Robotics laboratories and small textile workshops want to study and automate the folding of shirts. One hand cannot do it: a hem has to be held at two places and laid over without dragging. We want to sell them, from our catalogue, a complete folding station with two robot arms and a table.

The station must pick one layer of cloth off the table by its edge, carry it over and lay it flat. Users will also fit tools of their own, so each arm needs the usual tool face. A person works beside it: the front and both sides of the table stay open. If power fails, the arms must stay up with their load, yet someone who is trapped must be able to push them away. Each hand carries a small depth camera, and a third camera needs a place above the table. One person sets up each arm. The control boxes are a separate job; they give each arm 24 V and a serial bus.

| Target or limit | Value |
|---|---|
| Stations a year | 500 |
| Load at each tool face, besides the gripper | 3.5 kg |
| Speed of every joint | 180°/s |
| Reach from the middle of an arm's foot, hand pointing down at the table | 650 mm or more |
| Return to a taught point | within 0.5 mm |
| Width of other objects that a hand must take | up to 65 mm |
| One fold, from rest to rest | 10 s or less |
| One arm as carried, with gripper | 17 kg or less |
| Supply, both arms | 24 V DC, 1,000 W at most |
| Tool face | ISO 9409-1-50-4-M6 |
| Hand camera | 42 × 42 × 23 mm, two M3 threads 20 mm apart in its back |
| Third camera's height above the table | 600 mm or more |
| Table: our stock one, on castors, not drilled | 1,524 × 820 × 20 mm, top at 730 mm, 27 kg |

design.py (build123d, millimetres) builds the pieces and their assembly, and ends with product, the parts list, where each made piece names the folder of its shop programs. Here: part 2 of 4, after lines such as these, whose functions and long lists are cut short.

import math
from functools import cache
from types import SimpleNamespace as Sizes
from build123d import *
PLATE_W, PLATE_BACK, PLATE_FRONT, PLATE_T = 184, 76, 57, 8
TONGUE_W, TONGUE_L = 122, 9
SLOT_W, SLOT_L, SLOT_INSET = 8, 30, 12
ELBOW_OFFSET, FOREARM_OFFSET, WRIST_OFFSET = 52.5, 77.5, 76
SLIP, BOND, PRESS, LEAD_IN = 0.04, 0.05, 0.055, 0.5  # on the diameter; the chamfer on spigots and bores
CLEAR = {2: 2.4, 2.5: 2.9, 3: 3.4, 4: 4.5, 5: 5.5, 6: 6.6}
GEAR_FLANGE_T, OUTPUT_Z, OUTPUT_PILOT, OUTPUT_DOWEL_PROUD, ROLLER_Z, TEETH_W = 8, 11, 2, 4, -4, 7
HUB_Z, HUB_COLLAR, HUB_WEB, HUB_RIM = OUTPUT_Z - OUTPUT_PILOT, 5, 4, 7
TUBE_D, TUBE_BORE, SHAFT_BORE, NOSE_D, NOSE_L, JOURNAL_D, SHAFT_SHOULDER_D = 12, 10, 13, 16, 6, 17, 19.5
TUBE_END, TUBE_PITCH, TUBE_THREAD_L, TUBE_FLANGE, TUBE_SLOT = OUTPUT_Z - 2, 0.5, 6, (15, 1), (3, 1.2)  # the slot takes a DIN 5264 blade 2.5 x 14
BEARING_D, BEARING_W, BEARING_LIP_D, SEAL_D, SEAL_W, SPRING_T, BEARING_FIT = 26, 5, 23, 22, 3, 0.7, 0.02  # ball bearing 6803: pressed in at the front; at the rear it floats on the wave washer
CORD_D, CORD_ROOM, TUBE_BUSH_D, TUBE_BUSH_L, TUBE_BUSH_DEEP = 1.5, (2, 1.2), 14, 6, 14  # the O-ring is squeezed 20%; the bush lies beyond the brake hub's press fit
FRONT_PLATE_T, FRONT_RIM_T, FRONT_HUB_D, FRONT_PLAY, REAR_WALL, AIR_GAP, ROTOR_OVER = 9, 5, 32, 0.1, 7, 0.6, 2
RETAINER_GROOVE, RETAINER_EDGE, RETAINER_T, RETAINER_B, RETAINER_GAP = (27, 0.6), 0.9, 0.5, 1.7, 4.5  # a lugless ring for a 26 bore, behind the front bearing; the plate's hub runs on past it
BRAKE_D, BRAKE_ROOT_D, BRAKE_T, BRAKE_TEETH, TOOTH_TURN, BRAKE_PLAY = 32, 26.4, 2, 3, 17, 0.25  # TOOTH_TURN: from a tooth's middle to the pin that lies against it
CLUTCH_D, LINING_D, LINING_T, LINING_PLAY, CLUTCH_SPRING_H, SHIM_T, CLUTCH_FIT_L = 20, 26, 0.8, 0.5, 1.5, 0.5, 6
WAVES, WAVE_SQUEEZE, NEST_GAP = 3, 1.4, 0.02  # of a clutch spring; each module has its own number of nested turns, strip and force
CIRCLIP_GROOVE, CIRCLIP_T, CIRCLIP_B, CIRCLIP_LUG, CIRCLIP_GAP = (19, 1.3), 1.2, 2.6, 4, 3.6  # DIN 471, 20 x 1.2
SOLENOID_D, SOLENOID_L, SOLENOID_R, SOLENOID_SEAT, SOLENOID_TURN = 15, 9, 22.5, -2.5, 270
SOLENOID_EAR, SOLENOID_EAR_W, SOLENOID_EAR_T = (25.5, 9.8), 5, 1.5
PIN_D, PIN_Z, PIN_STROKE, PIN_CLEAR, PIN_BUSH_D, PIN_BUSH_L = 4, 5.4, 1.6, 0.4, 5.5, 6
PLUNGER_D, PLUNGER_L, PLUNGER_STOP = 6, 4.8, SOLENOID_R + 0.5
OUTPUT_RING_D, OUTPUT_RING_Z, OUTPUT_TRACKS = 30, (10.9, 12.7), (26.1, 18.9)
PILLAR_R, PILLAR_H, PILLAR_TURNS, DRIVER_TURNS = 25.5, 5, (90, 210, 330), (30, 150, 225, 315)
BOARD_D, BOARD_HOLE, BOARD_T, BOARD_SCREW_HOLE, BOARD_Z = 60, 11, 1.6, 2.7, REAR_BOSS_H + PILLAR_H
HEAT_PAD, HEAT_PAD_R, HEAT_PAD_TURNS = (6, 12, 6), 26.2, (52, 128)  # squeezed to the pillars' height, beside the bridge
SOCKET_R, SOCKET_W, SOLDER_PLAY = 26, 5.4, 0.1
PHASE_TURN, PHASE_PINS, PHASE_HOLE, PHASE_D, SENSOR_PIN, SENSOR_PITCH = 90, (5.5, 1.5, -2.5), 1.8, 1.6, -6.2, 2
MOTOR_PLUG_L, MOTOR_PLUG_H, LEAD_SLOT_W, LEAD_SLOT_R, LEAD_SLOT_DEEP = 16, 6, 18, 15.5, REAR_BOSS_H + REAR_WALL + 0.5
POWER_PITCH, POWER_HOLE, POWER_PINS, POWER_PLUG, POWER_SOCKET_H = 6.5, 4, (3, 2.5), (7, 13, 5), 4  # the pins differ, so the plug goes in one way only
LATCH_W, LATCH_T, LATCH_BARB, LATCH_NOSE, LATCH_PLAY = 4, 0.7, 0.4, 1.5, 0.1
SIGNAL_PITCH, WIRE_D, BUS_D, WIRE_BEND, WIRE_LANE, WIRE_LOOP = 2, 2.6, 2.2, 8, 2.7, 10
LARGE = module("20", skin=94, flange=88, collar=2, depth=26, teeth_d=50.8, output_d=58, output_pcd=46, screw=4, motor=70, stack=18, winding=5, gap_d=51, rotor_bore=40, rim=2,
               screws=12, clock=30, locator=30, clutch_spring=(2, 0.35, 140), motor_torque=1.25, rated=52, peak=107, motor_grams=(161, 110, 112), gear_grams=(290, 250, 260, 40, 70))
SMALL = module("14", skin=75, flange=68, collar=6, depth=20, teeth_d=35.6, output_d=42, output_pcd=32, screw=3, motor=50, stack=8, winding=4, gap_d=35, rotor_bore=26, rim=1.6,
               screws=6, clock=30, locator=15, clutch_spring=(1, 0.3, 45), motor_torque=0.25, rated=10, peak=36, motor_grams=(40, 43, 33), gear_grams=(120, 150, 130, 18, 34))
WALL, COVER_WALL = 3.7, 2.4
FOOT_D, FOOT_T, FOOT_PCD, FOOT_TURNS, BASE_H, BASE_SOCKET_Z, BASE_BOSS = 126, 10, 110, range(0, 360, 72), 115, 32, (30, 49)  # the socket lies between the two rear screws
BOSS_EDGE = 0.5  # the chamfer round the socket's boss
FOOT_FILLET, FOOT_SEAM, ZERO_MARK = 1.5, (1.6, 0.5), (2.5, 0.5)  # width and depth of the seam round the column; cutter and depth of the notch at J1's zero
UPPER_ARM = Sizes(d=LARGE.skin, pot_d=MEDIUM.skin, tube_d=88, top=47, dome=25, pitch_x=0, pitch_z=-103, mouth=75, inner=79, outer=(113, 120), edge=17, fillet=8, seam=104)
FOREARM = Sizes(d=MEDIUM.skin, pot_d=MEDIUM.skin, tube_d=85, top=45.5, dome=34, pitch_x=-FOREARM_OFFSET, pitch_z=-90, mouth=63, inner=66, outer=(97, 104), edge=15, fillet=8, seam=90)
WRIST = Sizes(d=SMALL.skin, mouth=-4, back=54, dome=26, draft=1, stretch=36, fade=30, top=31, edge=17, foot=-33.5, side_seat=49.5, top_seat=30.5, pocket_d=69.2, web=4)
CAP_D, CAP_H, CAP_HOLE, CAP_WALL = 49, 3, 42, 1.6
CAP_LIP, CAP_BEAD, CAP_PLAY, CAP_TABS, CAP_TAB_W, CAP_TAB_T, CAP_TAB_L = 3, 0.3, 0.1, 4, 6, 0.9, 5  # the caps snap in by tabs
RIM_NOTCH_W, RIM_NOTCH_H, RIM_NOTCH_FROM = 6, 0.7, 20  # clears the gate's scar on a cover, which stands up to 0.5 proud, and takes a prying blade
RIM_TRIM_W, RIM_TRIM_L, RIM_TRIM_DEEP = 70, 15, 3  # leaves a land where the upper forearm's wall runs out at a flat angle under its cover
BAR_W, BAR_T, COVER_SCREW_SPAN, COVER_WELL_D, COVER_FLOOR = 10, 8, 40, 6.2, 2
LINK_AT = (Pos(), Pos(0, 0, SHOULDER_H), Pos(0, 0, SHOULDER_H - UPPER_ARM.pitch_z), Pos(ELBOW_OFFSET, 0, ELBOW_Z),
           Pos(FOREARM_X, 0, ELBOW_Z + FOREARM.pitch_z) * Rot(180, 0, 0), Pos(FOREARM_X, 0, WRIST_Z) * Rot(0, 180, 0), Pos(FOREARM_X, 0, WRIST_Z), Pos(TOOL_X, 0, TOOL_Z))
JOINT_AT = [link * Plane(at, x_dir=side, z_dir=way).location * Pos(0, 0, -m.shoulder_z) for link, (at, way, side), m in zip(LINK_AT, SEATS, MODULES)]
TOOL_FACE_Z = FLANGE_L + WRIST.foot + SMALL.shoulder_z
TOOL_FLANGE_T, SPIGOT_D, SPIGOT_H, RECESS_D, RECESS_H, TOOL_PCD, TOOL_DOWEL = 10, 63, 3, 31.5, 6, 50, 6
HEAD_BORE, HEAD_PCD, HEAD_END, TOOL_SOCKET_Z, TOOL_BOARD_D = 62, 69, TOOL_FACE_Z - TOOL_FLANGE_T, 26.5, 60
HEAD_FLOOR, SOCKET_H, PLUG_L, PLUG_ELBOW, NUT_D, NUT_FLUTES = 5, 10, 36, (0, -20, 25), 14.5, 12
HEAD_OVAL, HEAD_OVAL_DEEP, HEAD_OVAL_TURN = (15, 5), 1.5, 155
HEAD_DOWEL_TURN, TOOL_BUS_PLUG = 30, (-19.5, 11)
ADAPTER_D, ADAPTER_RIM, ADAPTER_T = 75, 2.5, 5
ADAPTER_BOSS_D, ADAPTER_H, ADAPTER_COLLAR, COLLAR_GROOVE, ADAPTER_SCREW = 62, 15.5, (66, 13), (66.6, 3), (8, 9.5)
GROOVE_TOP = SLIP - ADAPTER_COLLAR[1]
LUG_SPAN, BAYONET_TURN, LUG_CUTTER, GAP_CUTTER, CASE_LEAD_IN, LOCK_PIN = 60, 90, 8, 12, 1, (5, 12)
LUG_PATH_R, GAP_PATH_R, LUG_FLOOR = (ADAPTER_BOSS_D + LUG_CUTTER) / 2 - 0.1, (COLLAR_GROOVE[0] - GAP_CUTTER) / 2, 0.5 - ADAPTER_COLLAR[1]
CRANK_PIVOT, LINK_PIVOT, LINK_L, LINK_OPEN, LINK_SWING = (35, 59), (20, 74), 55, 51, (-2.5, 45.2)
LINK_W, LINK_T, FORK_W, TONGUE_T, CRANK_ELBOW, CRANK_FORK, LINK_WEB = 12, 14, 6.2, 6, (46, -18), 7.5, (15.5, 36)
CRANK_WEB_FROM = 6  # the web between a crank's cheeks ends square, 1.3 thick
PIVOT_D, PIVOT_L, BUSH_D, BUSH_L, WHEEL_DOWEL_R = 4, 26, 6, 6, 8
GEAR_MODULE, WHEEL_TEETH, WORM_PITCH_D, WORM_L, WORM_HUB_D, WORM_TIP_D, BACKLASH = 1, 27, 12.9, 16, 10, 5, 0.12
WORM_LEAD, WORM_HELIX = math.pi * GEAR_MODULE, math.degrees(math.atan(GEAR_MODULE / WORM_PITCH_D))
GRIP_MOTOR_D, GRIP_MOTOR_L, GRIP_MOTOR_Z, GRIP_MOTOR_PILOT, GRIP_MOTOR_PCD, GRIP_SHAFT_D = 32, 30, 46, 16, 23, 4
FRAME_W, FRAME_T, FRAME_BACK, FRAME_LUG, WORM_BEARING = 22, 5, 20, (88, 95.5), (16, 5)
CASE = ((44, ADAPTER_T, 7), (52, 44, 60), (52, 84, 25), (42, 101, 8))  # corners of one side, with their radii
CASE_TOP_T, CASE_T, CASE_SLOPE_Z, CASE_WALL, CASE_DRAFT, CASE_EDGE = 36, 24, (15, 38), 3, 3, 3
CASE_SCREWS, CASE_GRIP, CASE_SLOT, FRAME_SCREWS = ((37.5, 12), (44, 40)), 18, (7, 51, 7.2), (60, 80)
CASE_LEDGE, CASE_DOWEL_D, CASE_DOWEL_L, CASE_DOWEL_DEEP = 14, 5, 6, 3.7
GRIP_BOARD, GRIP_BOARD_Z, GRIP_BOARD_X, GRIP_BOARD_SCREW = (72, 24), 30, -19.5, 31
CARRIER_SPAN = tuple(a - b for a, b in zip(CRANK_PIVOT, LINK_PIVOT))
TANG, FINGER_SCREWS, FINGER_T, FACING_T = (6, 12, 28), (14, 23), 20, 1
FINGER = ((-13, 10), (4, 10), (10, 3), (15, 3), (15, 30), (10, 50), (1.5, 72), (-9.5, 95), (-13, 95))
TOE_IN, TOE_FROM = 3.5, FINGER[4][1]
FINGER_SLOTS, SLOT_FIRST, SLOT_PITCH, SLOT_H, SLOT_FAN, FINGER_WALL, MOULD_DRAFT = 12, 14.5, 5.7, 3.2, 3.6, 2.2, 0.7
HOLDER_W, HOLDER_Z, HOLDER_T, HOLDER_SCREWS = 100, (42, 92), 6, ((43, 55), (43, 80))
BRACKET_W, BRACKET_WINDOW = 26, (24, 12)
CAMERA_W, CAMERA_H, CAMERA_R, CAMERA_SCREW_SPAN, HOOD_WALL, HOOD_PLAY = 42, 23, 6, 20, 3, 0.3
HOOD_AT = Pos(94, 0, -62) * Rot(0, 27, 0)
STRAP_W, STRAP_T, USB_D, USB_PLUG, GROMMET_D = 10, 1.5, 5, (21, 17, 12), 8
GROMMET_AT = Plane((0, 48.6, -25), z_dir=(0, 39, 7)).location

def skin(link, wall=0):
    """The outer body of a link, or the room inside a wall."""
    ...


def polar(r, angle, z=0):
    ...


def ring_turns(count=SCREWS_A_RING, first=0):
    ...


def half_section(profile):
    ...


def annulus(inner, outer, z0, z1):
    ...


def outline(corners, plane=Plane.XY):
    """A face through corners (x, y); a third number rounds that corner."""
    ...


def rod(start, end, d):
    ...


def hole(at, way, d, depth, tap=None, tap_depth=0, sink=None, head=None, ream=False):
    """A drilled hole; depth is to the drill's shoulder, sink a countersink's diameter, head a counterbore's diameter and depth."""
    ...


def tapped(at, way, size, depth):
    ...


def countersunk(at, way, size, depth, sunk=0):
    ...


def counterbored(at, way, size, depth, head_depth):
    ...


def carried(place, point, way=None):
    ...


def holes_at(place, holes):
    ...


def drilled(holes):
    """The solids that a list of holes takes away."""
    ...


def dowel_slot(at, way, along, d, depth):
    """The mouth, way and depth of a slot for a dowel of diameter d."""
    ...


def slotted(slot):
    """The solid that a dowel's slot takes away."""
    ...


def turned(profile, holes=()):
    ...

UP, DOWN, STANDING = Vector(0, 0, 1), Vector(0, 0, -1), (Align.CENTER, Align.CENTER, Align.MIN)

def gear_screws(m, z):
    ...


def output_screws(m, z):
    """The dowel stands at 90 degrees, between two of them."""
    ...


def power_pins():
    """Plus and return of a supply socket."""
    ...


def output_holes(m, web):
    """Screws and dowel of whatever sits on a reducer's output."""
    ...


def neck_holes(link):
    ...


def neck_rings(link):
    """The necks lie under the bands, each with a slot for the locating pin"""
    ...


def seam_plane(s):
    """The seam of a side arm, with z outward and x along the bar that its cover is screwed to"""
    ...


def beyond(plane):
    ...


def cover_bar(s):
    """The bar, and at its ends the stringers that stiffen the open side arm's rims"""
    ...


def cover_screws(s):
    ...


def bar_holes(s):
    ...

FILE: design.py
def make_cranked_arm(link, s):
    with BuildPart() as casting:
        add(skin(link))
        add(skin(link, WALL).cut(cover_bar(s)), mode=Mode.SUBTRACT)
        add(neck_rings(link))
        add(beyond(seam_plane(s)), mode=Mode.SUBTRACT)
        with Locations((0, s.seam, RIM_NOTCH_FROM)):
            Box(RIM_NOTCH_W, 2 * RIM_NOTCH_H, s.tube_d / 2, align=STANDING, mode=Mode.SUBTRACT)
        add(drilled(neck_holes(link) + bar_holes(s)), mode=Mode.SUBTRACT)
    return casting.part


def make_upper_arm():
    return make_cranked_arm(2, UPPER_ARM)


def rim_trim(s):
    """In the seam: round the cross tube's axis, and a little way along the side arm."""
    with BuildSketch(Plane((0, s.seam, 0), x_dir=(s.pitch_x, 0, s.pitch_z), z_dir=(0, 1, 0)), mode=Mode.PRIVATE) as trim:
        SlotCenterPoint((RIM_TRIM_L / 2, 0), (0, 0), RIM_TRIM_W)
    return trim.sketch.face()


def make_upper_forearm():
    with BuildPart() as casting:
        add(make_cranked_arm(4, FOREARM))
        extrude(rim_trim(FOREARM), amount=RIM_TRIM_DEEP, dir=(0, -1, 0), mode=Mode.SUBTRACT)
    return casting.part


def cover_wells(s, wall):
    """The cones in which a cover's screws sit: the well itself, or with wall the boss round it"""
    d = COVER_WELL_D + 2 * wall
    return [at * Pos(0, 0, COVER_FLOOR * (not wall)) * Solid.make_cone(d / 2, d / 2 + 0.7, 25) for at in cover_screws(s)]


def cover_pins(s):
    return [at * rod((0, 0, -1), (0, 0, COVER_FLOOR + 1), CLEAR[3]) for at in cover_screws(s)]


def make_side_cover(link, s):
    with BuildPart() as cover:
        add(skin(link))
        add(beyond(seam_plane(s)), mode=Mode.INTERSECT)
        add(skin(link, COVER_WALL).cut(*cover_wells(s, CAP_WALL)), mode=Mode.SUBTRACT)
        add(cover_wells(s, 0), mode=Mode.SUBTRACT)
        add(cover_pins(s), mode=Mode.SUBTRACT)
    return cover.part


def make_upper_arm_cover():
    return make_side_cover(2, UPPER_ARM)


def make_forearm_cover():
    return make_side_cover(4, FOREARM)


def wrist_pot(wall):
    s = WRIST
    section = outline([(0, s.foot), (s.d / 2 - wall, s.foot), (s.d / 2 - wall, s.top - wall, s.edge - wall), (0, s.top - wall)], Plane.XZ)
    return Pos(WRIST_OFFSET, 0, 0) * Rot(0, 0, -80) * Solid.revolve(section, 360, Axis.Z)


WRIST_DRIVE_AT = LINK_AT[6].inverse() * JOINT_AT[5]
CAP_SEATS = (Plane((0, WRIST.side_seat, 0), z_dir=(0, 1, 0)).location, Pos(WRIST_OFFSET, 0, WRIST.top_seat))


def wrist_web_profile():
    m, rim = SMALL, SMALL.neck_d - 0.6
    return [(m.output_d + SLIP, HUB_Z, 0.3), (rim, HUB_Z), (rim, HUB_Z + WALL), (m.output_d + 10, HUB_Z + WALL), (m.output_d + 2, OUTPUT_Z + WRIST.web),
            (NOSE_D, OUTPUT_Z + WRIST.web), (NOSE_D, OUTPUT_Z), (m.output_d + SLIP, OUTPUT_Z)]


def wrist_holes():
    screws = [counterbored(p, DOWN, 3, WRIST.web + 1, 0.5) for p in output_screws(SMALL, OUTPUT_Z + WRIST.web)]
    return holes_at(WRIST_DRIVE_AT, screws + output_holes(SMALL, WRIST.web)[-1:])


def cap_collar():
    """Thickens the dome round the side hole to a flat lip for the cap's barbs"""
    return CAP_SEATS[0] * Solid.revolve(half_section([(0, -CAP_LIP - 1), (CAP_D + 8, -CAP_LIP - 1), (CAP_HOLE, 1), (0, 1)]), 360, Axis.Z)


def make_wrist():
    with BuildPart() as casting:
        add([skin(6), wrist_pot(0)])
        add(skin(6, WALL), mode=Mode.SUBTRACT)
        add(wrist_pot(WALL), mode=Mode.SUBTRACT)
        add(rod((0, WRIST.mouth - 1, 0), carried(WRIST_DRIVE_AT, (0, 0, HUB_Z)), WRIST.pocket_d), mode=Mode.SUBTRACT)  # room for the reducer
        add([WRIST_DRIVE_AT * Solid.revolve(half_section(wrist_web_profile()), 360, Axis.Z), cap_collar(), *neck_rings(6)])
        seat = half_section([(0, -6), (CAP_HOLE + 2, -6), (CAP_HOLE + 2, -CAP_LIP), (CAP_HOLE, -CAP_LIP), (CAP_HOLE, 0, LEAD_IN), (CAP_D + 3, 0), (CAP_D + 3, 8), (0, 8)])
        add([at * Solid.revolve(seat, 360, Axis.Z) for at in CAP_SEATS], mode=Mode.SUBTRACT)
        add(drilled(neck_holes(6) + wrist_holes()), mode=Mode.SUBTRACT)
    return casting.part


def cap_section():
    inner, rim = CAP_HOLE / 2 - CAP_PLAY - CAP_TAB_T - 0.15, CAP_D / 2
    crown = lambda r, low, high: Edge.make_tangent_arc((0, 0, high), (1, 0, 0), (r, 0, low))
    steps = [(rim - 0.05, 1.1), (rim, 0), (inner, 0)]
    return Face(Wire([crown(*steps[0], CAP_H), *Wire.make_polygon([(r, 0, z) for r, z in steps], close=False).edges(), crown(*steps[-1], CAP_H - CAP_WALL),
                      Edge.make_line((0, 0, CAP_H - CAP_WALL), (0, 0, CAP_H))]))


def cap_tab():
    """A thin arm whose barb slopes both ways: it draws the cap onto its seat, and lets it be prised off."""
    back, crest = CAP_HOLE - 2 * CAP_PLAY, CAP_HOLE + 2 * CAP_BEAD
    section = half_section([(back - 2 * CAP_TAB_T - 0.2, 0), (back, 0), (back, CAP_PLAY - CAP_LIP), (crest, -CAP_LIP - CAP_BEAD), (crest, -CAP_LIP - 2 * CAP_BEAD),
                            (back - 0.2, -CAP_TAB_L), (back - 2 * CAP_TAB_T, -CAP_TAB_L)])
    with BuildPart() as tab:
        revolve(Rot(0, 0, -20) * section, Axis.Z, 40)
        with BuildSketch(Plane.YZ):
            Trapezoid(CAP_TAB_W, CAP_TAB_L, 85, rotation=180, align=(Align.CENTER, Align.MIN))
        extrude(amount=CAP_D, mode=Mode.INTERSECT)
    return tab.part


def make_wrist_cap():
    with BuildPart() as cap:
        revolve(Rot(0, 0, 45) * cap_section(), Axis.Z)
        with PolarLocations(0, CAP_TABS):
            add(cap_tab())
    return cap.part


def base_section(stock=0):
    column, foot = LARGE.skin / 2, FOOT_D / 2  # the foot's top slopes for the die
    (width, depth), low = FOOT_SEAM, FOOT_T + FOOT_FILLET + 0.2
    seam = [(column, low), (column - depth, low + width / 2), (column, low + width)]
    return outline([(0, -stock), (foot, -stock), (foot, FOOT_T - 1.2, FOOT_FILLET), (column, FOOT_T, FOOT_FILLET), *seam, (column, BASE_H), (0, BASE_H)], Plane.XZ)


ZERO_MARK_X = (FOOT_D + ZERO_MARK[0]) / 2 - ZERO_MARK[1]


def base_boss(stock=0):
    """For the socket at the back"""
    d, face = BASE_BOSS
    return Solid.make_cone(d / 2 - stock / 10, d / 2 + 0.9, 9 + stock, Plane((-face - stock, 0, BASE_SOCKET_Z), z_dir=(1, 0, 0)))


def base_holes():
    bolts = [hole(polar(FOOT_PCD / 2, a, FOOT_T), DOWN, CLEAR[5], FOOT_T + 1, head=(11, 5)) for a in FOOT_TURNS]
    dowel = hole((0, -FOOT_PCD / 2, 0), UP, 5, 7, ream=True)
    return bolts + [dowel, tapped((-BASE_BOSS[1], 0, BASE_SOCKET_Z), (1, 0, 0), 20, 11)]


def base_slot():
    """For the plate's second dowel"""
    return dowel_slot((0, FOOT_PCD / 2, 0), UP, (0, 1, 0), 5, 6)


def make_base():
    with BuildPart() as base:
        revolve(base_section(), Axis.Z)
        add(base_boss())
        chamfer(base.faces().filter_by(Axis.X).sort_by(Axis.X)[0].edges(), BOSS_EDGE)
        Cylinder(LARGE.skin / 2 - WALL, BASE_H, align=STANDING, mode=Mode.SUBTRACT)
        with Locations((ZERO_MARK_X, 0)):
            Cylinder(ZERO_MARK[0] / 2, FOOT_T, align=STANDING, mode=Mode.SUBTRACT)
        add(neck_rings(0))
        add(drilled(neck_holes(0) + base_holes()), mode=Mode.SUBTRACT)
        add(slotted(base_slot()), mode=Mode.SUBTRACT)
    return base.part


def plate_outline():
    side = [(-PLATE_BACK, PLATE_W / 2, 3), (PLATE_FRONT, PLATE_W / 2, 3), (PLATE_FRONT, TONGUE_W / 2 + 3, 4), (PLATE_FRONT + TONGUE_L, TONGUE_W / 2, 3)]
    with BuildSketch() as plate:
        add(outline([(x, -y, r) for x, y, r in side] + side[::-1]))
        for way in (-1, 1):
            with Locations((PLATE_FRONT - SLOT_INSET - SLOT_L / 2, way * (PLATE_W / 2 - SLOT_INSET)), (SLOT_INSET + SLOT_L / 2 - PLATE_BACK, way * (PLATE_W / 2 - SLOT_INSET))):
                SlotOverall(SLOT_L, SLOT_W, mode=Mode.SUBTRACT)
            with Locations((PLATE_FRONT - SLOT_INSET, way * (TONGUE_W / 2 - 4))):
                SlotOverall(SLOT_L - 4, SLOT_W, rotation=90, mode=Mode.SUBTRACT)
    return plate.sketch


def plate_holes():
    return ([tapped(polar(FOOT_PCD / 2, a, PLATE_T), DOWN, 5, PLATE_T + 2) for a in FOOT_TURNS]
            + [hole((0, side * FOOT_PCD / 2, PLATE_T), DOWN, 5, PLATE_T + 2, ream=True) for side in (-1, 1)])


def make_base_plate():
    with BuildPart() as plate:
        extrude(plate_outline(), amount=PLATE_T)
        add(drilled(plate_holes()), mode=Mode.SUBTRACT)
    return plate.part


# ================================================================ tool head
def tool_head_profile():
    pilot, floor = SMALL.output_d + SLIP, OUTPUT_Z + HEAD_FLOOR
    return [(pilot, HUB_Z, 0.3), (SMALL.skin, HUB_Z, 0.3), (SMALL.skin, HEAD_END, 0.3), (HEAD_BORE, HEAD_END, LEAD_IN), (HEAD_BORE, floor), (NOSE_D, floor, LEAD_IN), (NOSE_D, OUTPUT_Z), (pilot, OUTPUT_Z)]


def tool_head_holes():
    rim = [tapped(polar(HEAD_PCD / 2, a, HEAD_END), DOWN, 2.5, 7) for a in ring_turns()]
    pillars = [tapped(polar(PILLAR_R, a, HUB_Z), UP, 2.5, 8) for a in PILLAR_TURNS]
    dowel = hole(polar(HEAD_PCD / 2, HEAD_DOWEL_TURN, HEAD_END), DOWN, 3, 5.2, ream=True)
    return output_holes(SMALL, HEAD_FLOOR) + rim + pillars + [dowel, tapped((0, SMALL.skin / 2, TOOL_SOCKET_Z), (0, -1, 0), 12, 10)]


def make_tool_head():
    with BuildPart() as head:
        revolve(half_section(tool_head_profile()), Axis.Z)
        with BuildSketch(Plane(polar(SMALL.skin / 2, HEAD_OVAL_TURN, TOOL_SOCKET_Z), x_dir=polar(1, HEAD_OVAL_TURN + 90), z_dir=polar(1, HEAD_OVAL_TURN))):
            SlotOverall(*HEAD_OVAL)
        extrude(amount=-HEAD_OVAL_DEEP, mode=Mode.SUBTRACT)
        add(drilled(tool_head_holes()), mode=Mode.SUBTRACT)
    return head.part


def tool_flange_profile():
    pilot, face = HEAD_BORE - SLIP, TOOL_FACE_Z
    return [(0, HEAD_END - 1.5), (pilot, HEAD_END - 1.5, 0.3), (pilot, HEAD_END), (SMALL.skin, HEAD_END, 0.3), (SMALL.skin, face - SPIGOT_H, 0.3), (SPIGOT_D - 0.02, face - SPIGOT_H),
            (SPIGOT_D - 0.02, face, LEAD_IN), (RECESS_D, face, LEAD_IN), (RECESS_D, face - RECESS_H), (0, face - RECESS_H)]


def tool_flange_holes():
    pattern = [tapped(polar(TOOL_PCD / 2, a, TOOL_FACE_Z), DOWN, 6, TOOL_FLANGE_T + 4) for a in ring_turns(4, 45)]
    rim = [counterbored(polar(HEAD_PCD / 2, a, TOOL_FACE_Z - SPIGOT_H), DOWN, 2.5, TOOL_FLANGE_T - 2, 2.8) for a in ring_turns()]
    return pattern + rim + [hole(polar(TOOL_PCD / 2, 180, TOOL_FACE_Z), DOWN, TOOL_DOWEL, 7.5, ream=True)]


def tool_flange_slot():
    """For the tool head's dowel"""
    return dowel_slot(polar(HEAD_PCD / 2, HEAD_DOWEL_TURN, HEAD_END), UP, polar(1, HEAD_DOWEL_TURN), 3, 4)


def make_tool_flange():
    with BuildPart() as flange:
        revolve(half_section(tool_flange_profile()), Axis.Z)
        add(drilled(tool_flange_holes()), mode=Mode.SUBTRACT)
        add(slotted(tool_flange_slot()), mode=Mode.SUBTRACT)
    return flange.part


# ================================================================ gripper
def adapter_profile():
    """Before the neck is grooved and the lugs are milled."""
    return [(0, -ADAPTER_H), (ADAPTER_COLLAR[0], -ADAPTER_H, LEAD_IN), (ADAPTER_COLLAR[0], -ADAPTER_T), (ADAPTER_D, -ADAPTER_T, 0.3), (ADAPTER_D, ADAPTER_RIM, 0.3),
            (SPIGOT_D + 0.02, ADAPTER_RIM, LEAD_IN), (SPIGOT_D + 0.02, 0), (0, 0)]


def adapter_holes():
    bolts = [counterbored(polar(TOOL_PCD / 2, a, -ADAPTER_H), UP, 6, ADAPTER_H + 1, 8) for a in ring_turns(4, 45)]
    screws = [tapped((-ADAPTER_BOSS_D / 2, y, z), (1, 0, 0), 4, 9.5) for y, z in both_sides([ADAPTER_SCREW])]
    return bolts + screws + [hole((-ADAPTER_BOSS_D / 2, 0, -ADAPTER_SCREW[1]), (1, 0, 0), LOCK_PIN[0], 8.2, ream=True)]


def adapter_slot():
    """For the tool flange's dowel"""
    return dowel_slot((TOOL_PCD / 2, 0, -ADAPTER_H), UP, (1, 0, 0), TOOL_DOWEL, ADAPTER_H + 0.5)


def bayonet_slots(r, span, width):
    """Two slots along a circle, one on each side."""
    with BuildSketch() as slots:
        for turn in ring_turns(2, BAYONET_TURN):
            SlotArc(Edge.make_three_point_arc(*(polar(r, turn + side * span / 2) for side in (-1, 0, 1))), width)
    return slots.sketch


def make_gripper_adapter():
    """Stays on the flange. The closed gripper is pushed over its two lugs and given a quarter turn, and then hangs on them;
    a pin takes the torque and two screws take up the play, all three from outside."""
    with BuildPart() as adapter:
        revolve(half_section(adapter_profile()), Axis.Z)
        revolve(annulus(ADAPTER_BOSS_D - SLIP, ADAPTER_D, -ADAPTER_COLLAR[1], -ADAPTER_T), Axis.Z, mode=Mode.SUBTRACT)
        extrude(Pos(0, 0, LUG_FLOOR) * bayonet_slots(LUG_PATH_R, 180 - LUG_SPAN, LUG_CUTTER), amount=ADAPTER_H, dir=DOWN, mode=Mode.SUBTRACT)
        add(drilled(adapter_holes()), mode=Mode.SUBTRACT)
        add(slotted(adapter_slot()), mode=Mode.SUBTRACT)
    return adapter.part

def case_block(way, wall, stock=0):
    """The outside of a body half (way: 1 in front, -1 behind) or, with wall, the room in it."""
    def section(x):
        inset = wall + x * math.tan(math.radians(CASE_DRAFT))
        side = [(y - inset, -z - (wall + x / 60) * (k == 0) + inset * (k == 3), max(r - inset, 1.5)) for k, (y, z, r) in enumerate(CASE)]
        return outline(side + [(-y, z, r) for y, z, r in side[::-1]], Plane.YZ.offset(way * x))
    top, low = way * (CASE_TOP_T - wall), way * (CASE_T - wall)
    flank = outline([(-way * 5, 0), (top, 0), (top, wall / 4 - CASE_SLOPE_Z[0], 12 - wall), (low, wall / 4 - CASE_SLOPE_Z[1], 4 + wall), (low, -110), (-way * 5, -110)], Plane.XZ)
    with BuildPart() as block:
        loft([section(-stock), section(CASE_TOP_T + 1)], ruled=True)
        extrude(flank, amount=60, both=True, mode=Mode.INTERSECT)
        if not wall:
            crest = [f for f in block.faces() if f.normal_at().X * way > 0.5]
            edges = [e for f in crest for e in f.edges()]
            fillet([e for e in edges if edges.count(e) == 1], CASE_EDGE)
    return block.part


def both_sides(spots):
    return [(side * y, -z) for y, z in spots for side in (-1, 1)]


def case_posts(way, stock=0):
    """Bosses and pads inside a body half"""
    def post(y, z, d, top, root):
        return Solid.make_cone(d / 2, d / 2 + (root - top) / 28, root - top, Plane((way * top, y, z), z_dir=(way, 0, 0)))

    def buttress(y, z, d, top, root, flare):
        out, flare = math.copysign(1, y), math.radians(flare)
        noses = [(x, r, r / math.sin(flare)) for x, r in ((top, d / 2), (root, d / 2 + (root - top) / 28))]
        return Solid.make_loft([outline([(y - out * nose, z, r), *((y + out * 12, z + side * (nose + 12) * math.tan(flare)) for side in (-1, 1))], Plane.YZ.offset(way * x)).outer_wire()
                                for x, r, nose in noses])
    floor = CASE_T - 1
    posts = [post(y, z, 11, CASE_SLOT[2] - stock, floor) for y, z in both_sides((CRANK_PIVOT, LINK_PIVOT))]
    posts += [buttress(y, z, 9, -stock, CASE_TOP_T, 18) for y, z in both_sides(CASE_SCREWS)]
    if way > 0:
        return posts + [buttress(y, z, 8, CASE_T - 11, floor, 6) for y, z in both_sides(HOLDER_SCREWS)]
    posts += [post(0, -z, 12, FRAME_BACK - stock, floor) for z in FRAME_SCREWS]
    return posts + [post(y, z, 6.5, -GRIP_BOARD_X, CASE_TOP_T) for y, z in both_sides([(GRIP_BOARD_SCREW, GRIP_BOARD_Z)])]


def case_room(way, stock=0):
    """All that the die's core takes out of a body half: the room, and the slots that the links swing in."""
    near, top, depth = CASE_SLOT
    ledge = outline([(-way * 9, 0), (way * 45, 0), (way * 45, -CASE_LEDGE - 1), (-way * 9, -CASE_LEDGE + 0.2)], Plane.XZ)
    with BuildPart() as room:
        add(case_block(way, CASE_WALL, stock + 1))
        extrude(ledge, amount=60, both=True, mode=Mode.SUBTRACT)
        for side in (-1, 1):
            extrude(outline([(side * near, -top, 2), (side * 70, -top), (side * 70, -110), (side * near, -110)], Plane.YZ.offset(way * (depth + 0.6))), amount=depth + 3, dir=(-way, 0, 0))
        add(case_posts(way, stock), mode=Mode.SUBTRACT)
    return room.part


def case_holes(way):
    out, back = Vector(way, 0, 0), Vector(-way, 0, 0)
    holes = [hole((way * CASE_SLOT[2], y, z), out, BUSH_D, BUSH_L + 2, ream=True) for y, z in both_sides((CRANK_PIVOT, LINK_PIVOT))]
    holes += [hole((0, y, z), out, CASE_DOWEL_D, CASE_DOWEL_DEEP, ream=True) for y, z in both_sides(CASE_SCREWS[1:]) if way < 0 or y < 0]
    if way > 0:
        return holes + [tapped((0, y, z), out, 3, 13) for y, z in both_sides(CASE_SCREWS)] + [tapped((CASE_T, y, z), back, 3, 7.5) for y, z in both_sides(HOLDER_SCREWS)]
    holes += [counterbored((-CASE_TOP_T, y, z), back, 3, CASE_TOP_T + 1, CASE_TOP_T - CASE_GRIP) for y, z in both_sides(CASE_SCREWS)]
    holes += [countersunk((-CASE_T, 0, -z), back, 3, 5) for z in FRAME_SCREWS] + [counterbored((-CASE_TOP_T, y, z), back, 4, 8, 1) for y, z in both_sides([ADAPTER_SCREW])]
    holes.append(hole((-CASE_TOP_T, 0, -ADAPTER_SCREW[1]), back, LOCK_PIN[0], 7, ream=True))
    return holes + [tapped((GRIP_BOARD_X, y, z), out, 2.5, 5.2) for y, z in both_sides([(GRIP_BOARD_SCREW, GRIP_BOARD_Z)])]


def case_slot():
    """In the front half, for the second hollow dowel"""
    y, z = CASE_SCREWS[1]
    return dowel_slot((0, y, -z), (1, 0, 0), (0, 1, 0), CASE_DOWEL_D, CASE_DOWEL_DEEP)


def make_case(way):
    """Together the halves have a seat for the adapter's neck, with two gaps and a groove for its lugs; hollow dowels on the lower screws keep their pivots in line."""
    mouth = ADAPTER_T + CASE_LEAD_IN
    with BuildPart() as half:
        add(case_block(way, 0))
        add(case_room(way), mode=Mode.SUBTRACT)
        add(rod((0, 0, 0), (0, 0, -ADAPTER_H), ADAPTER_BOSS_D), mode=Mode.SUBTRACT)
        add(rod((0, 0, GROOVE_TOP), (0, 0, GROOVE_TOP - COLLAR_GROOVE[1]), COLLAR_GROOVE[0]), mode=Mode.SUBTRACT)
        extrude(bayonet_slots(GAP_PATH_R, LUG_SPAN, GAP_CUTTER), amount=ADAPTER_H, dir=DOWN, mode=Mode.SUBTRACT)
        revolve(half_section([(0, 0), (ADAPTER_BOSS_D + 2 * mouth, 0), (ADAPTER_BOSS_D - 2, -mouth - 1), (0, -mouth - 1)]), Axis.Z, mode=Mode.SUBTRACT)
        add(GROMMET_AT * rod((0, 0, -6), (0, 0, 3), GROMMET_D), mode=Mode.SUBTRACT)
        add(drilled(case_holes(way)), mode=Mode.SUBTRACT)
        if way > 0:
            add(slotted(case_slot()), mode=Mode.SUBTRACT)
    return half.part


def make_gripper_front():
    return make_case(1)


def make_gripper_back():
    return make_case(-1)


def make_gripper_board():
    with BuildPart() as board:
        with BuildSketch():
            Rectangle(*GRIP_BOARD)
            with GridLocations(2 * GRIP_BOARD_SCREW, 0, 2, 1):
                Circle(BOARD_SCREW_HOLE / 2, mode=Mode.SUBTRACT)
        extrude(amount=BOARD_T)
    return board.part


def worm_frame_outline():
    """Seen from the side, in x and z"""
    top, spine, reach = -GRIP_MOTOR_Z, FRAME_T - FRAME_BACK, GRIP_MOTOR_D / 2
    return outline([(-FRAME_BACK, top, 1), (-FRAME_BACK, -FRAME_LUG[1], 1), (12, -FRAME_LUG[1], 1), (12, -FRAME_LUG[0], 1), (spine, -FRAME_LUG[0], 3.5),
                    (spine, top - FRAME_T, 3.5), (reach, top - FRAME_T, 1), (reach, top, 1)])


GRIP_MOTOR_TURNS = (40, 220)


def worm_frame_holes():
    top = Vector(0, 0, -GRIP_MOTOR_Z)
    holes = [hole(top, DOWN, GRIP_MOTOR_PILOT, FRAME_T + 2, ream=True),
             hole((0, 0, -FRAME_LUG[0]), DOWN, 12, 9, head=(WORM_BEARING[0] - BEARING_FIT / 2, WORM_BEARING[1]))]  # the seat's floor takes the worm's thrust
    holes += [hole(polar(GRIP_MOTOR_PCD / 2, a, -z), way, d, 9) for a in GRIP_MOTOR_TURNS for z, way, d in ((GRIP_MOTOR_Z, DOWN, CLEAR[2.5]), (FRAME_LUG[1], UP, 4))]  # screws, and the key's way
    return holes + [tapped((-FRAME_BACK, 0, -z), (1, 0, 0), 3, FRAME_T + 1.5) for z in FRAME_SCREWS]


def make_worm_frame():
    with BuildPart() as frame:
        extrude(Plane.XZ * worm_frame_outline(), amount=FRAME_W / 2, both=True)
        add(drilled(worm_frame_holes()), mode=Mode.SUBTRACT)
    return frame.part


WORM_TOP, WORM_SCREW_Z = LINK_PIVOT[1] - GRIP_MOTOR_Z - 6, 17
WORM_CHAMFER = (WORM_PITCH_D - WORM_HUB_D) / 2 + GEAR_MODULE
WORM_ROOT_W = WORM_LEAD / 2 - 2.5 * GEAR_MODULE * math.tan(math.radians(20))


def worm_profile():
    """z = 0 is level with the wheels' axes. Both ends of the thread are chamfered to below its root, so that it runs out without a feather"""
    crest, foot = WORM_PITCH_D + 2 * GEAR_MODULE, LINK_PIVOT[1] - FRAME_LUG[0]
    return [(0, foot - 5.5), (WORM_TIP_D, foot - 5.5, 0.3), (WORM_TIP_D, foot), (WORM_TIP_D + 1.6, foot), (WORM_TIP_D + 1.6, -WORM_L / 2), (crest, -WORM_L / 2, WORM_CHAMFER),
            (crest, WORM_L / 2 - WORM_CHAMFER), (WORM_HUB_D, WORM_L / 2), (WORM_HUB_D, WORM_TOP, 0.3), (0, WORM_TOP)]


def worm_holes():
    return [hole((0, 0, WORM_TOP), DOWN, GRIP_SHAFT_D, 11, ream=True), tapped((WORM_HUB_D / 2, 0, WORM_SCREW_Z), (-1, 0, 0), 3, WORM_HUB_D + 1)]


def make_worm():
    """One start, right-handed, hardened and polished; a groove faces +x at z = 0. The mesh is packed with PTFE grease."""
    root, depth, flank = WORM_PITCH_D / 2 - 1.25 * GEAR_MODULE, 2.5 * GEAR_MODULE, math.tan(math.radians(20))
    gap = outline([(root, -WORM_ROOT_W / 2), (root + depth, -WORM_ROOT_W / 2 - depth * flank), (root + depth, WORM_ROOT_W / 2 + depth * flank), (root, WORM_ROOT_W / 2)], Plane.XZ)
    groove = Solid.sweep(gap, Wire([Edge.make_helix(WORM_LEAD, WORM_LEAD, WORM_PITCH_D / 2)]), is_frenet=True)
    with BuildPart() as worm:
        revolve(Rot(0, 0, 45) * half_section(worm_profile()), Axis.Z)
        for k in range(-3, 3):
            add(Pos(0, 0, k * WORM_LEAD) * groove, mode=Mode.SUBTRACT)
        add(drilled(worm_holes()), mode=Mode.SUBTRACT)
    return worm.part


WHEEL_PITCH_D = WHEEL_TEETH * GEAR_MODULE / math.cos(math.radians(WORM_HELIX))


def wheel_section(z):
    """Involute teeth, one of them on +x at z = 0."""
    pitch, twist = WHEEL_PITCH_D / 2, math.degrees(2 * z * math.tan(math.radians(WORM_HELIX)) / WHEEL_PITCH_D)
    base, root, tip = pitch * math.cos(math.radians(20)), pitch - 1.25 * GEAR_MODULE, pitch + GEAR_MODULE
    involute = lambda r: math.tan(math.acos(base / r)) - math.acos(base / r)
    half = lambda r: math.degrees((WORM_LEAD / 2 - BACKLASH) / WHEEL_PITCH_D + involute(pitch) - involute(max(r, base)))
    edges = []
    for a in ring_turns(WHEEL_TEETH, twist):
        rising, falling = ([polar(r, a + side * half(r), z) for r in (root, pitch, tip)] for side in (-1, 1))
        edges += [Edge.make_three_point_arc(*rising), Edge.make_line(rising[2], falling[2]), Edge.make_three_point_arc(*falling[::-1]),
                  Edge.make_line(falling[0], polar(root, a + 360 / WHEEL_TEETH - half(root), z))]
    return Face(Wire(edges))


def wheel_profile():
    tip = WHEEL_PITCH_D + 2 * GEAR_MODULE
    return [(0, -TONGUE_T / 2), (tip, -TONGUE_T / 2), (tip, TONGUE_T / 2), (0, TONGUE_T / 2)]


def wheel_holes():
    """The second dowel hole sets the other side's wheel half a tooth on."""
    return [hole((x, 0, TONGUE_T / 2), DOWN, d, TONGUE_T + 2, ream=True) for x, d in ((0, PIVOT_D), (WHEEL_DOWEL_R, 3), (-WHEEL_DOWEL_R, 3))]


def make_worm_wheel():
    """Hobbed straight through. Each gripper is run in under load and greased anew: the hard worm beds a seat 0.05 deep and 2.7 long, which bears the rated torque at 400 MPa."""
    with BuildPart() as wheel:
        loft([wheel_section(-TONGUE_T / 2), wheel_section(TONGUE_T / 2)], ruled=True)
        add(drilled(wheel_holes()), mode=Mode.SUBTRACT)
    return wheel.part


def crank_outline():
    with BuildSketch() as shape:
        with BuildLine():
            Polyline((0, 0), CRANK_ELBOW, (LINK_L, 0))
            offset(amount=LINK_W / 2, kind=Kind.INTERSECTION)
        make_face()
        fillet(shape.vertices().sort_by_distance((*CRANK_ELBOW, 0))[:2], 3.5)
    return shape.sketch


def inner_link_outline():
    with BuildSketch() as shape:
        SlotCenterPoint((LINK_L / 2, 0), (0, 0), LINK_W - 1)
    return shape.sketch


def link_holes(dowel=False):
    return [hole((x, 0, LINK_T / 2), DOWN, d, LINK_T + 2, ream=True) for x, d in ((0, PIVOT_D - 0.02), (LINK_L, PIVOT_D - 0.02), (WHEEL_DOWEL_R, 2.98))[:2 + dowel]]


def make_crank():
    with BuildPart() as link:
        extrude(crank_outline(), amount=LINK_T / 2, both=True)
        with Locations((LINK_L / 2, 0, 0)):
            Box(2 * LINK_L, 2 * CRANK_FORK, FORK_W, mode=Mode.SUBTRACT)  # fork for the carrier and room for the wheel
        with Locations((CRANK_WEB_FROM - LINK_W, 0, 0)):
            Box(2 * LINK_W, 2 * LINK_W, FORK_W, mode=Mode.SUBTRACT)
        add(drilled(link_holes()), mode=Mode.SUBTRACT)
    return link.part


def make_inner_link():
    with BuildPart() as link:
        extrude(inner_link_outline(), amount=LINK_T / 2, both=True)
        with Locations((LINK_WEB[0] - LINK_L / 2, 0, 0), (LINK_WEB[1] + LINK_L / 2, 0, 0)):
            Box(LINK_L, LINK_W, FORK_W, mode=Mode.SUBTRACT)  # forks for wheel and carrier
        add(drilled(link_holes(dowel=True)), mode=Mode.SUBTRACT)
    return link.part


def carrier_outline():
    (near, far, end), (x, y), r = TANG, CARRIER_SPAN, (LINK_W - 1) / 2
    cut = r * math.tan(math.radians(22.5))
    return outline([(near, end, 1), (near, r, 1.7), (-r, r, r), (-r, -cut, r), (x - cut, y - r, r), (x + r, y - r, r), (x + r, y + cut, r), (far, r + cut - far, 3), (far, end, 1)])


def carrier_holes():
    bushes = [hole((x, y, TONGUE_T / 2), DOWN, BUSH_D, TONGUE_T + 2, ream=True) for x, y in ((0, 0), CARRIER_SPAN)]
    return bushes + [tapped((TANG[1], y, 0), (-1, 0, 0), 3, 7) for y in FINGER_SCREWS]


def make_finger_carrier():
    with BuildPart() as carrier:
        extrude(carrier_outline(), amount=TONGUE_T / 2, both=True)
        add(drilled(carrier_holes()), mode=Mode.SUBTRACT)
    return carrier.part


def toed(x, y):
    """A point of a finger's blade, leant inward."""
    return x - (y - TOE_FROM) * math.tan(math.radians(TOE_IN)), y


def finger_slots():
    """The gaps between the ribs; they fan out toward the tip."""
    back, inner = [p for p in FINGER[4:-1]], FINGER[0][0] + FINGER_WALL

    def outer_end(y, slope):
        x = inner
        while x < min((a[0] + (b[0] - a[0]) * (y - a[1]) / (b[1] - a[1]) for a, b in zip(back, back[1:]))) - 1.2 * FINGER_WALL and (x < TANG[0] - 2 or y > TANG[2] + 2):
            x, y = x + 0.1, y + 0.1 * slope
        return toed(x, y) if y > TOE_FROM else (x, y)
    slots = []
    for k in range(FINGER_SLOTS):
        y, slope = SLOT_FIRST + k * SLOT_PITCH, math.tan(math.radians(k * SLOT_FAN))
        slots.append([toed(inner, y), outer_end(y, slope), outer_end(y + SLOT_H, slope), toed(inner, y + SLOT_H)])
    return slots


def finger_pocket():
    near, far, end = TANG
    return Solid.make_box(far - near, end + 10.3, TONGUE_T, Plane((near, -10, -TONGUE_T / 2)))


def finger_pins():
    return [rod((TANG[1] - 0.5, y, 0), (FINGER[3][0] + 12, y, 0), CLEAR[3]) for y in FINGER_SCREWS]


def finger_blank():
    with BuildPart() as finger:
        extrude(outline([toed(*FINGER[0]), *FINGER[1:4], *(toed(*p) for p in FINGER[4:])]), amount=FINGER_T / 2, both=True, taper=MOULD_DRAFT)
        for slot in finger_slots():
            for way in (-1, 1):
                mouth = outline(slot[::-way], Plane.XY.offset(way * FINGER_T / 2))
                extrude(mouth, amount=FINGER_T / 2, taper=MOULD_DRAFT, mode=Mode.SUBTRACT)
    return finger.part


def make_finger():
    """TPU of 98 Shore A: the tip gives way at 2.4 N a millimetre."""
    with BuildPart() as finger:
        add(finger_blank())
        add([finger_pocket(), *finger_pins()], mode=Mode.SUBTRACT)
    return finger.part


FACING_L, FACING_W = FINGER[-1][1] - FINGER[0][1], FINGER_T - 1


def make_finger_facing():
    with BuildPart() as facing:
        with BuildSketch():
            RectangleRounded(FACING_W, FACING_L, 1)
        extrude(amount=FACING_T)
    return facing.part


def make_camera_holder():
    hood, face = CAMERA_W + 2 * (HOOD_PLAY + HOOD_WALL), CASE_T + HOLDER_T
    root, tip, chin = Vector(face - 1, 0, -HOLDER_Z[0] - 1), carried(HOOD_AT, (1 - hood / 2, 0, 0)), carried(HOOD_AT, (1 - hood / 2, 0, -14))
    deck = Plane((root + tip) / 2, x_dir=tip - root, z_dir=(tip - root).cross(Vector(0, 1, 0)))
    with BuildPart() as holder:
        with Locations((CASE_T + HOLDER_T / 2, 0, -sum(HOLDER_Z) / 2)):
            Box(HOLDER_T, HOLDER_W, HOLDER_Z[1] - HOLDER_Z[0])
        fillet(holder.edges().filter_by(Axis.X), 2)
        extrude(outline([(root.X, root.Z), (tip.X, tip.Z), (chin.X, chin.Z), (root.X, 6 - HOLDER_Z[1])], Plane.XZ), amount=BRACKET_W / 2, both=True)
        with BuildSketch(deck.offset(1)):
            with Locations((3, 0)):
                Rectangle(*BRACKET_WINDOW)
        extrude(amount=60, dir=DOWN, mode=Mode.SUBTRACT)
        with BuildSketch(Plane(HOOD_AT)):
            RectangleRounded(hood, hood, CAMERA_R + HOOD_WALL)
        extrude(amount=-CAMERA_H - HOOD_WALL)
        with BuildSketch(Plane(HOOD_AT).offset(-HOOD_WALL)):
            RectangleRounded(hood - 2 * HOOD_WALL, hood - 2 * HOOD_WALL, CAMERA_R)
            with Locations((0, hood / 2)):
                Rectangle(24, 10)  # for the camera's plug
        extrude(amount=-CAMERA_H, mode=Mode.SUBTRACT)
        add([HOOD_AT * rod((0, side * CAMERA_SCREW_SPAN / 2, 1), (0, side * CAMERA_SCREW_SPAN / 2, -4), CLEAR[3] + 0.2) for side in (-1, 1)], mode=Mode.SUBTRACT)
        add([rod((CASE_T, y, z), (face, y, z), CLEAR[3] + 0.2) for y, z in both_sides(HOLDER_SCREWS)], mode=Mode.SUBTRACT)
    return holder.part


# ================================================================ bought units of the joints
# The reducers are high-torque cup sets of stock sizes, which their supplier houses with a crossed roller bearing to this drawing: a stock housing is too wide for the links
def make_circular_spline(m):
    teeth = 1 + TEETH_W - m.depth
    return turned([(m.teeth_d + 0.6, -m.depth), (m.gear_d - 0.02, -m.depth, LEAD_IN), (m.gear_d - 0.02, ROLLER_Z), (m.teeth_d + 5, ROLLER_Z), (m.teeth_d + 5, teeth + 2), (m.teeth_d + 0.6, teeth + 2)])


def make_roller_outer_ring(m):
    race, mid = m.output_d + 0.6, (ROLLER_Z + GEAR_FLANGE_T) / 2
    return turned([(race, ROLLER_Z), (m.gear_d - 0.02, ROLLER_Z), (m.gear_d - 0.02, 0), (m.flange, 0), (m.flange, GEAR_FLANGE_T, LEAD_IN), (race, GEAR_FLANGE_T),
                   (race, mid + 2.5), (race + 5, mid), (race, mid - 2.5)], [counterbored(p, DOWN, 3, GEAR_FLANGE_T, 3.2) for p in gear_screws(m, GEAR_FLANGE_T)])


def roller_inner_holes(m):
    return [tapped(p, DOWN, m.screw, 8) for p in output_screws(m, OUTPUT_Z)]


def make_roller_inner_ring(m):
    """The dowel of the piece on it slips into a radial slot, so nothing is pressed through the rollers."""
    mid = (ROLLER_Z + GEAR_FLANGE_T) / 2
    with BuildPart() as ring:
        revolve(half_section([(TUBE_D, ROLLER_Z + 0.5, 0.3), (m.output_d, ROLLER_Z + 0.5), (m.output_d, mid - 2.7), (m.output_d + 5.4, mid), (m.output_d, mid + 2.7),
                              (m.output_d, OUTPUT_Z, LEAD_IN), (TUBE_BORE, OUTPUT_Z, 1), (TUBE_BORE, TUBE_END), (TUBE_D, TUBE_END)]), Axis.Z)
        add(drilled(roller_inner_holes(m)), mode=Mode.SUBTRACT)
        add(slotted(dowel_slot(polar(m.output_pcd / 2, 90, OUTPUT_Z), DOWN, (0, 1, 0), 3, 5)), mode=Mode.SUBTRACT)
    return ring.part


def make_flexspline(m):
    top, boss = ROLLER_Z + 0.5, 0.63 * m.teeth_d
    return turned([(SHAFT_BORE, top), (boss, top), (boss, top - 1.5), (m.teeth_d, top - 1.5, 0.4), (m.teeth_d, 1 - m.depth), (m.teeth_d - 1.2, 1 - m.depth), (m.teeth_d - 1.2, top - 2.1),
                   (boss, top - 2.1), (boss, top - 3.5), (SHAFT_BORE, top - 3.5)])


def make_wave_generator(m):
    """Pressed on the shaft's nose up to its lip, while the shaft's rear end stands on the anvil; the reducer is eased over it afterwards."""
    back, front, outer = 1 - m.depth, 1 + TEETH_W - m.depth, m.teeth_d - 1.6
    return turned([(NOSE_D, back, 0.3), (outer, back), (outer, front, 0.3), (outer - 3, front), (outer - 3, front - 1.5), (outer - 9, front - 1.5), (outer - 9, front),
                   (SHAFT_BORE, front), (SHAFT_BORE, back + NOSE_L), (NOSE_D, back + NOSE_L)])


def make_stator(m):
    with BuildPart() as stack:
        revolve(annulus(m.gap_d, m.motor, m.stack_z, m.stack_z + m.stack), Axis.Z)
        chamfer(stack.edges().filter_by(GeomType.CIRCLE).group_by(Edge.length)[-1], 0.3)
        with Locations((0, 0, m.stack_z + m.stack / 2)), PolarLocations(m.gap_d / 2, 18):
            Box(2.4, 1.2, m.stack, mode=Mode.SUBTRACT)
    return stack.part


def make_windings(m):
    inner, outer = (2 * r for r in m.winding_r)
    with BuildPart() as windings:
        for z, way in ((m.stack_z, -1), (m.stack_z + m.stack, 1)):
            revolve(half_section([(inner, z), (outer, z), (outer, z + way * m.winding, 1), (inner, z + way * m.winding, 1)]), Axis.Z)
    return windings.part


def make_rotor(m):
    outer = m.gap_d - 2 * AIR_GAP
    with BuildPart() as rotor:
        revolve(half_section([(m.rotor_bore, m.stack_z - ROTOR_OVER, 0.3), (outer, m.stack_z - ROTOR_OVER), (outer, m.stack_z + m.stack + ROTOR_OVER),
                              (m.rotor_bore, m.stack_z + m.stack + ROTOR_OVER)]), Axis.Z)
        with Locations((0, 0, m.stack_z + m.stack / 2)), PolarLocations(outer / 2, 20):
            Box(4, 0.5, m.stack + 2 * ROTOR_OVER, mode=Mode.SUBTRACT)
    return rotor.part


def make_ring(inner, outer, width, edge=0.3):
    return turned([(inner, 0, edge), (outer, 0, edge), (outer, width, edge), (inner, width, edge)])


def make_rotor_bearing_ring(seat, land):
    middle, ridge = BEARING_W / 2, 0.8
    return turned([(seat, 0, 0.3), (land, 0), (land, middle - ridge), (land + 2 * ridge, middle), (land, middle + ridge), (land, BEARING_W), (seat, BEARING_W, 0.3)])


def make_oring(bore):
    with BuildPart() as ring:
        Torus((bore + CORD_D) / 2, CORD_D / 2)
    return ring.part


def make_supply_socket():
    """Two barrels that are soldered through the board, and a nose out to its rim for the plug's latch; z = 0 is its underside."""
    with BuildPart() as socket:
        with BuildSketch():
            RectangleRounded(SOCKET_W, POWER_PITCH + SOCKET_W, 2)
        extrude(amount=-POWER_SOCKET_H)
        Box(BOARD_D / 2 - SOCKET_R, LATCH_W, LATCH_NOSE, align=(Align.MAX, Align.CENTER, Align.MAX))
        for p, d in zip(power_pins(), POWER_PINS):
            add(rod(p, p + UP * BOARD_T, POWER_HOLE - SOLDER_PLAY))
            add(rod(p + UP * BOARD_T, p + DOWN * (POWER_SOCKET_H - 0.5), d), mode=Mode.SUBTRACT)
    return socket.part


def make_supply_plug():
    """The leads leave toward +x. Their crimped contacts pass the cable tube one by one, and then snap into the shell.
    The latch reaches round the board's rim and hooks under the socket's nose; a fingernail lifts it off."""
    inner, hook, root = SOCKET_R - BOARD_D / 2 - LATCH_PLAY, -LATCH_NOSE - LATCH_PLAY, BOARD_T + POWER_PLUG[2] - 1
    barb = inner + LATCH_PLAY + LATCH_BARB
    latch = [(0, root), (inner - LATCH_T, root), (inner - LATCH_T, hook - 1.5), (inner, hook - 1.5), (barb, hook - 0.4), (barb, hook), (inner, hook), (inner, root - 1), (0, root - 1)]
    with BuildPart() as plug:
        with BuildSketch(Plane.XY.offset(BOARD_T)):
            RectangleRounded(*POWER_PLUG[:2], 2)
        extrude(amount=POWER_PLUG[2])
        chamfer(plug.edges().group_by(Axis.Z)[-1], 1)
        extrude(outline(latch, Plane.XZ), amount=LATCH_W / 2, both=True)
        add([rod(p + UP * BOARD_T, p + DOWN * (POWER_SOCKET_H - 1), d) for p, d in zip(power_pins(), POWER_PINS)])
    return plug.part


def make_motor_socket():
    """Three phases and, to one side, the winding's thermistor; z = 0 is the board's underside."""
    with BuildPart() as socket:
        with BuildSketch():
            RectangleRounded(SOCKET_W, MOTOR_PLUG_L, 1.5)
        extrude(amount=-MOTOR_PLUG_H)
        add([rod((0, y, 0), (0, y, BOARD_T), PHASE_HOLE - SOLDER_PLAY) for y in PHASE_PINS])
        add([rod((0, y, -1), (0, y, -MOTOR_PLUG_H), 2) for y in PHASE_PINS], mode=Mode.SUBTRACT)
    return socket.part


def make_motor_plug():
    with BuildPart() as plug:
        with BuildSketch(Plane.XY.offset(-MOTOR_PLUG_H)):
            RectangleRounded(SOCKET_W, MOTOR_PLUG_L, 1.5)
        extrude(amount=-MOTOR_PLUG_H)
        add([rod((0, y, -1.5), (0, y, -MOTOR_PLUG_H), 2) for y in PHASE_PINS])
    return plug.part


def make_heat_pad():
    with BuildPart() as pad:
        Box(*HEAT_PAD, align=STANDING)
    return pad.part


def make_output_ring():
    (flange, thick), (low, top) = TUBE_FLANGE, OUTPUT_RING_Z
    return turned([(TUBE_D, low), (OUTPUT_RING_D, low, 0.1), (OUTPUT_RING_D, top, 0.1), (flange + 0.2, top), (flange + 0.2, top - thick), (TUBE_D, top - thick, 0.3)])


def make_clutch_spring(m):
    """Drawn as fitted, with its crests 0.2 into the pressure plate, and its nested turns as closed rings"""
    turns, strip, _ = m.clutch_spring
    levels = [turn * (strip + NEST_GAP) for turn in range(turns)]
    rise = (CLUTCH_SPRING_H + 0.2 - levels[-1] - strip) / 2
    with BuildPart() as spring:
        for z, wave in ((z, wave) for z in levels for wave in ring_turns(WAVES)):
            for a in range(0, 361, 45):
                with BuildSketch(Plane.XZ.rotated((0, 0, wave + a / WAVES))):
                    with Locations((LINING_D / 2, z + rise - rise * math.cos(math.radians(a)))):
                        Rectangle((LINING_D - CLUTCH_D - LINING_PLAY) / 2, strip, align=(Align.MAX, Align.MIN))
            loft()
    return spring.part


def make_circlip():
    inner, across = CIRCLIP_GROOVE[0] / 2, (CIRCLIP_GAP + CIRCLIP_LUG) / 2
    with BuildPart() as clip:
        with BuildSketch():
            with Locations((0, 0.2 * CIRCLIP_B)):
                Circle(inner + 0.8 * CIRCLIP_B)
            Rectangle(CIRCLIP_GAP + 2 * CIRCLIP_LUG, inner + CIRCLIP_LUG, align=(Align.CENTER, Align.MAX))
            Circle(inner + CIRCLIP_LUG, mode=Mode.INTERSECT)
            Circle(inner, mode=Mode.SUBTRACT)
            Rectangle(CIRCLIP_GAP, 2 * inner, align=(Align.CENTER, Align.MAX), mode=Mode.SUBTRACT)
            with Locations([(side * across, -math.sqrt((inner + CIRCLIP_LUG / 2) ** 2 - across ** 2)) for side in (-1, 1)]):
                Circle(1, mode=Mode.SUBTRACT)
        extrude(amount=CIRCLIP_T)
    return clip.part


def make_retaining_ring():
    outer = RETAINER_GROOVE[0] / 2
    with BuildPart() as ring:
        with BuildSketch():
            Circle(outer)
            Circle(outer - RETAINER_B, mode=Mode.SUBTRACT)
            Rectangle(RETAINER_GAP, 2 * outer, align=(Align.CENTER, Align.MAX), mode=Mode.SUBTRACT)
        extrude(amount=RETAINER_T)
    return ring.part


def board_grommet_profile(bore):
    return [(bore, -0.8), (BOARD_HOLE, -0.8), (BOARD_HOLE + 1.6, 0), (BOARD_HOLE + 0.3, 0), (BOARD_HOLE + 0.3, BOARD_T), (BOARD_HOLE + 2, BOARD_T), (BOARD_HOLE + 2, BOARD_T + 0.6),
            (bore, BOARD_T + 0.6)]


def make_harness_grommet():
    """Grips the leads in a driver board's middle, so that the joint's twist does not reach their plugs."""
    with BuildPart() as grommet:
        revolve(half_section(board_grommet_profile(0)), Axis.Z)
        Box(WIRE_D - 0.1, 2 * WIRE_LANE + WIRE_D, 4 * BOARD_T, mode=Mode.SUBTRACT)
    return grommet.part


def make_edge_grommet():
    """Lines the tool board's hole; the leads turn freely in it."""
    return turned(board_grommet_profile(BOARD_HOLE - 2))


def make_lip_seal():
    return turned([(NOSE_D + 1.5, 0), (SEAL_D, 0, 0.3), (SEAL_D, SEAL_W), (SEAL_D - 1.6, SEAL_W), (SEAL_D - 2.4, 1), (NOSE_D + 1, SEAL_W), (NOSE_D, SEAL_W - 0.5)])


def make_solenoid():
    """A closed iron pot with a flat pole and 650 turns of 24 ohms. At 1 A it pulls 2.1 N across the whole stroke, 1.1 N when hot and on a low rail;
    once shut it holds 3 N or more on a fifth of that current. Its spring gives 0.5 N with the pin out and 0.7 N with it back."""
    with BuildPart() as pot:
        add(rod((SOLENOID_R, 0, PIN_Z), (SOLENOID_R + SOLENOID_L, 0, PIN_Z), SOLENOID_D))
        chamfer(pot.edges().filter_by(GeomType.CIRCLE).sort_by(Axis.X)[-1], 1)
        with Locations((SOLENOID_EAR[0], 0, SOLENOID_SEAT)):
            Box(SOLENOID_EAR_W, SOLENOID_D * 0.6, 2 * SOLENOID_EAR_T, align=STANDING)
        with BuildSketch(Plane((SOLENOID_EAR[0], 0, SOLENOID_SEAT))):
            SlotCenterToCenter(2 * SOLENOID_EAR[1], SOLENOID_EAR_W, rotation=90)
            with GridLocations(0, 2 * SOLENOID_EAR[1], 1, 2):
                Circle(CLEAR[2] / 2, mode=Mode.SUBTRACT)
        extrude(amount=SOLENOID_EAR_T)
        add(rod((SOLENOID_R, 0, PIN_Z), (PLUNGER_STOP, 0, PIN_Z), PIN_D + 0.3), mode=Mode.SUBTRACT)
        add(rod((PLUNGER_STOP, 0, PIN_Z), (PLUNGER_STOP + PIN_STROKE + PLUNGER_L, 0, PIN_Z), PLUNGER_D + 0.2), mode=Mode.SUBTRACT)
    return pot.part


def make_brake_pin():
    """Drawn pulled back, as it is while the arm is enabled. The bush in the sleeve takes its side load; the motor lifts the tooth off it before it is pulled."""
    shoulder = PLUNGER_STOP + PIN_STROKE
    with BuildPart() as pin:
        add(rod((BRAKE_D / 2 + PIN_CLEAR, 0, PIN_Z), (shoulder, 0, PIN_Z), PIN_D))
        add(rod((shoulder, 0, PIN_Z), (shoulder + PLUNGER_L, 0, PIN_Z), PLUNGER_D))
    return pin.part


PILLAR_STUD, PILLAR_THREAD = 4, 4.2

def make_pillar(height):
    with BuildPart() as pillar:
        with BuildSketch():
            RegularPolygon(2.25, 6, major_radius=False)
        extrude(amount=height)
        add(rod((0, 0, 0), (0, 0, -PILLAR_STUD), 2.5))
        add(rod((0, 0, height), (0, 0, height - PILLAR_THREAD), 2.5), mode=Mode.SUBTRACT)
    return pillar.part
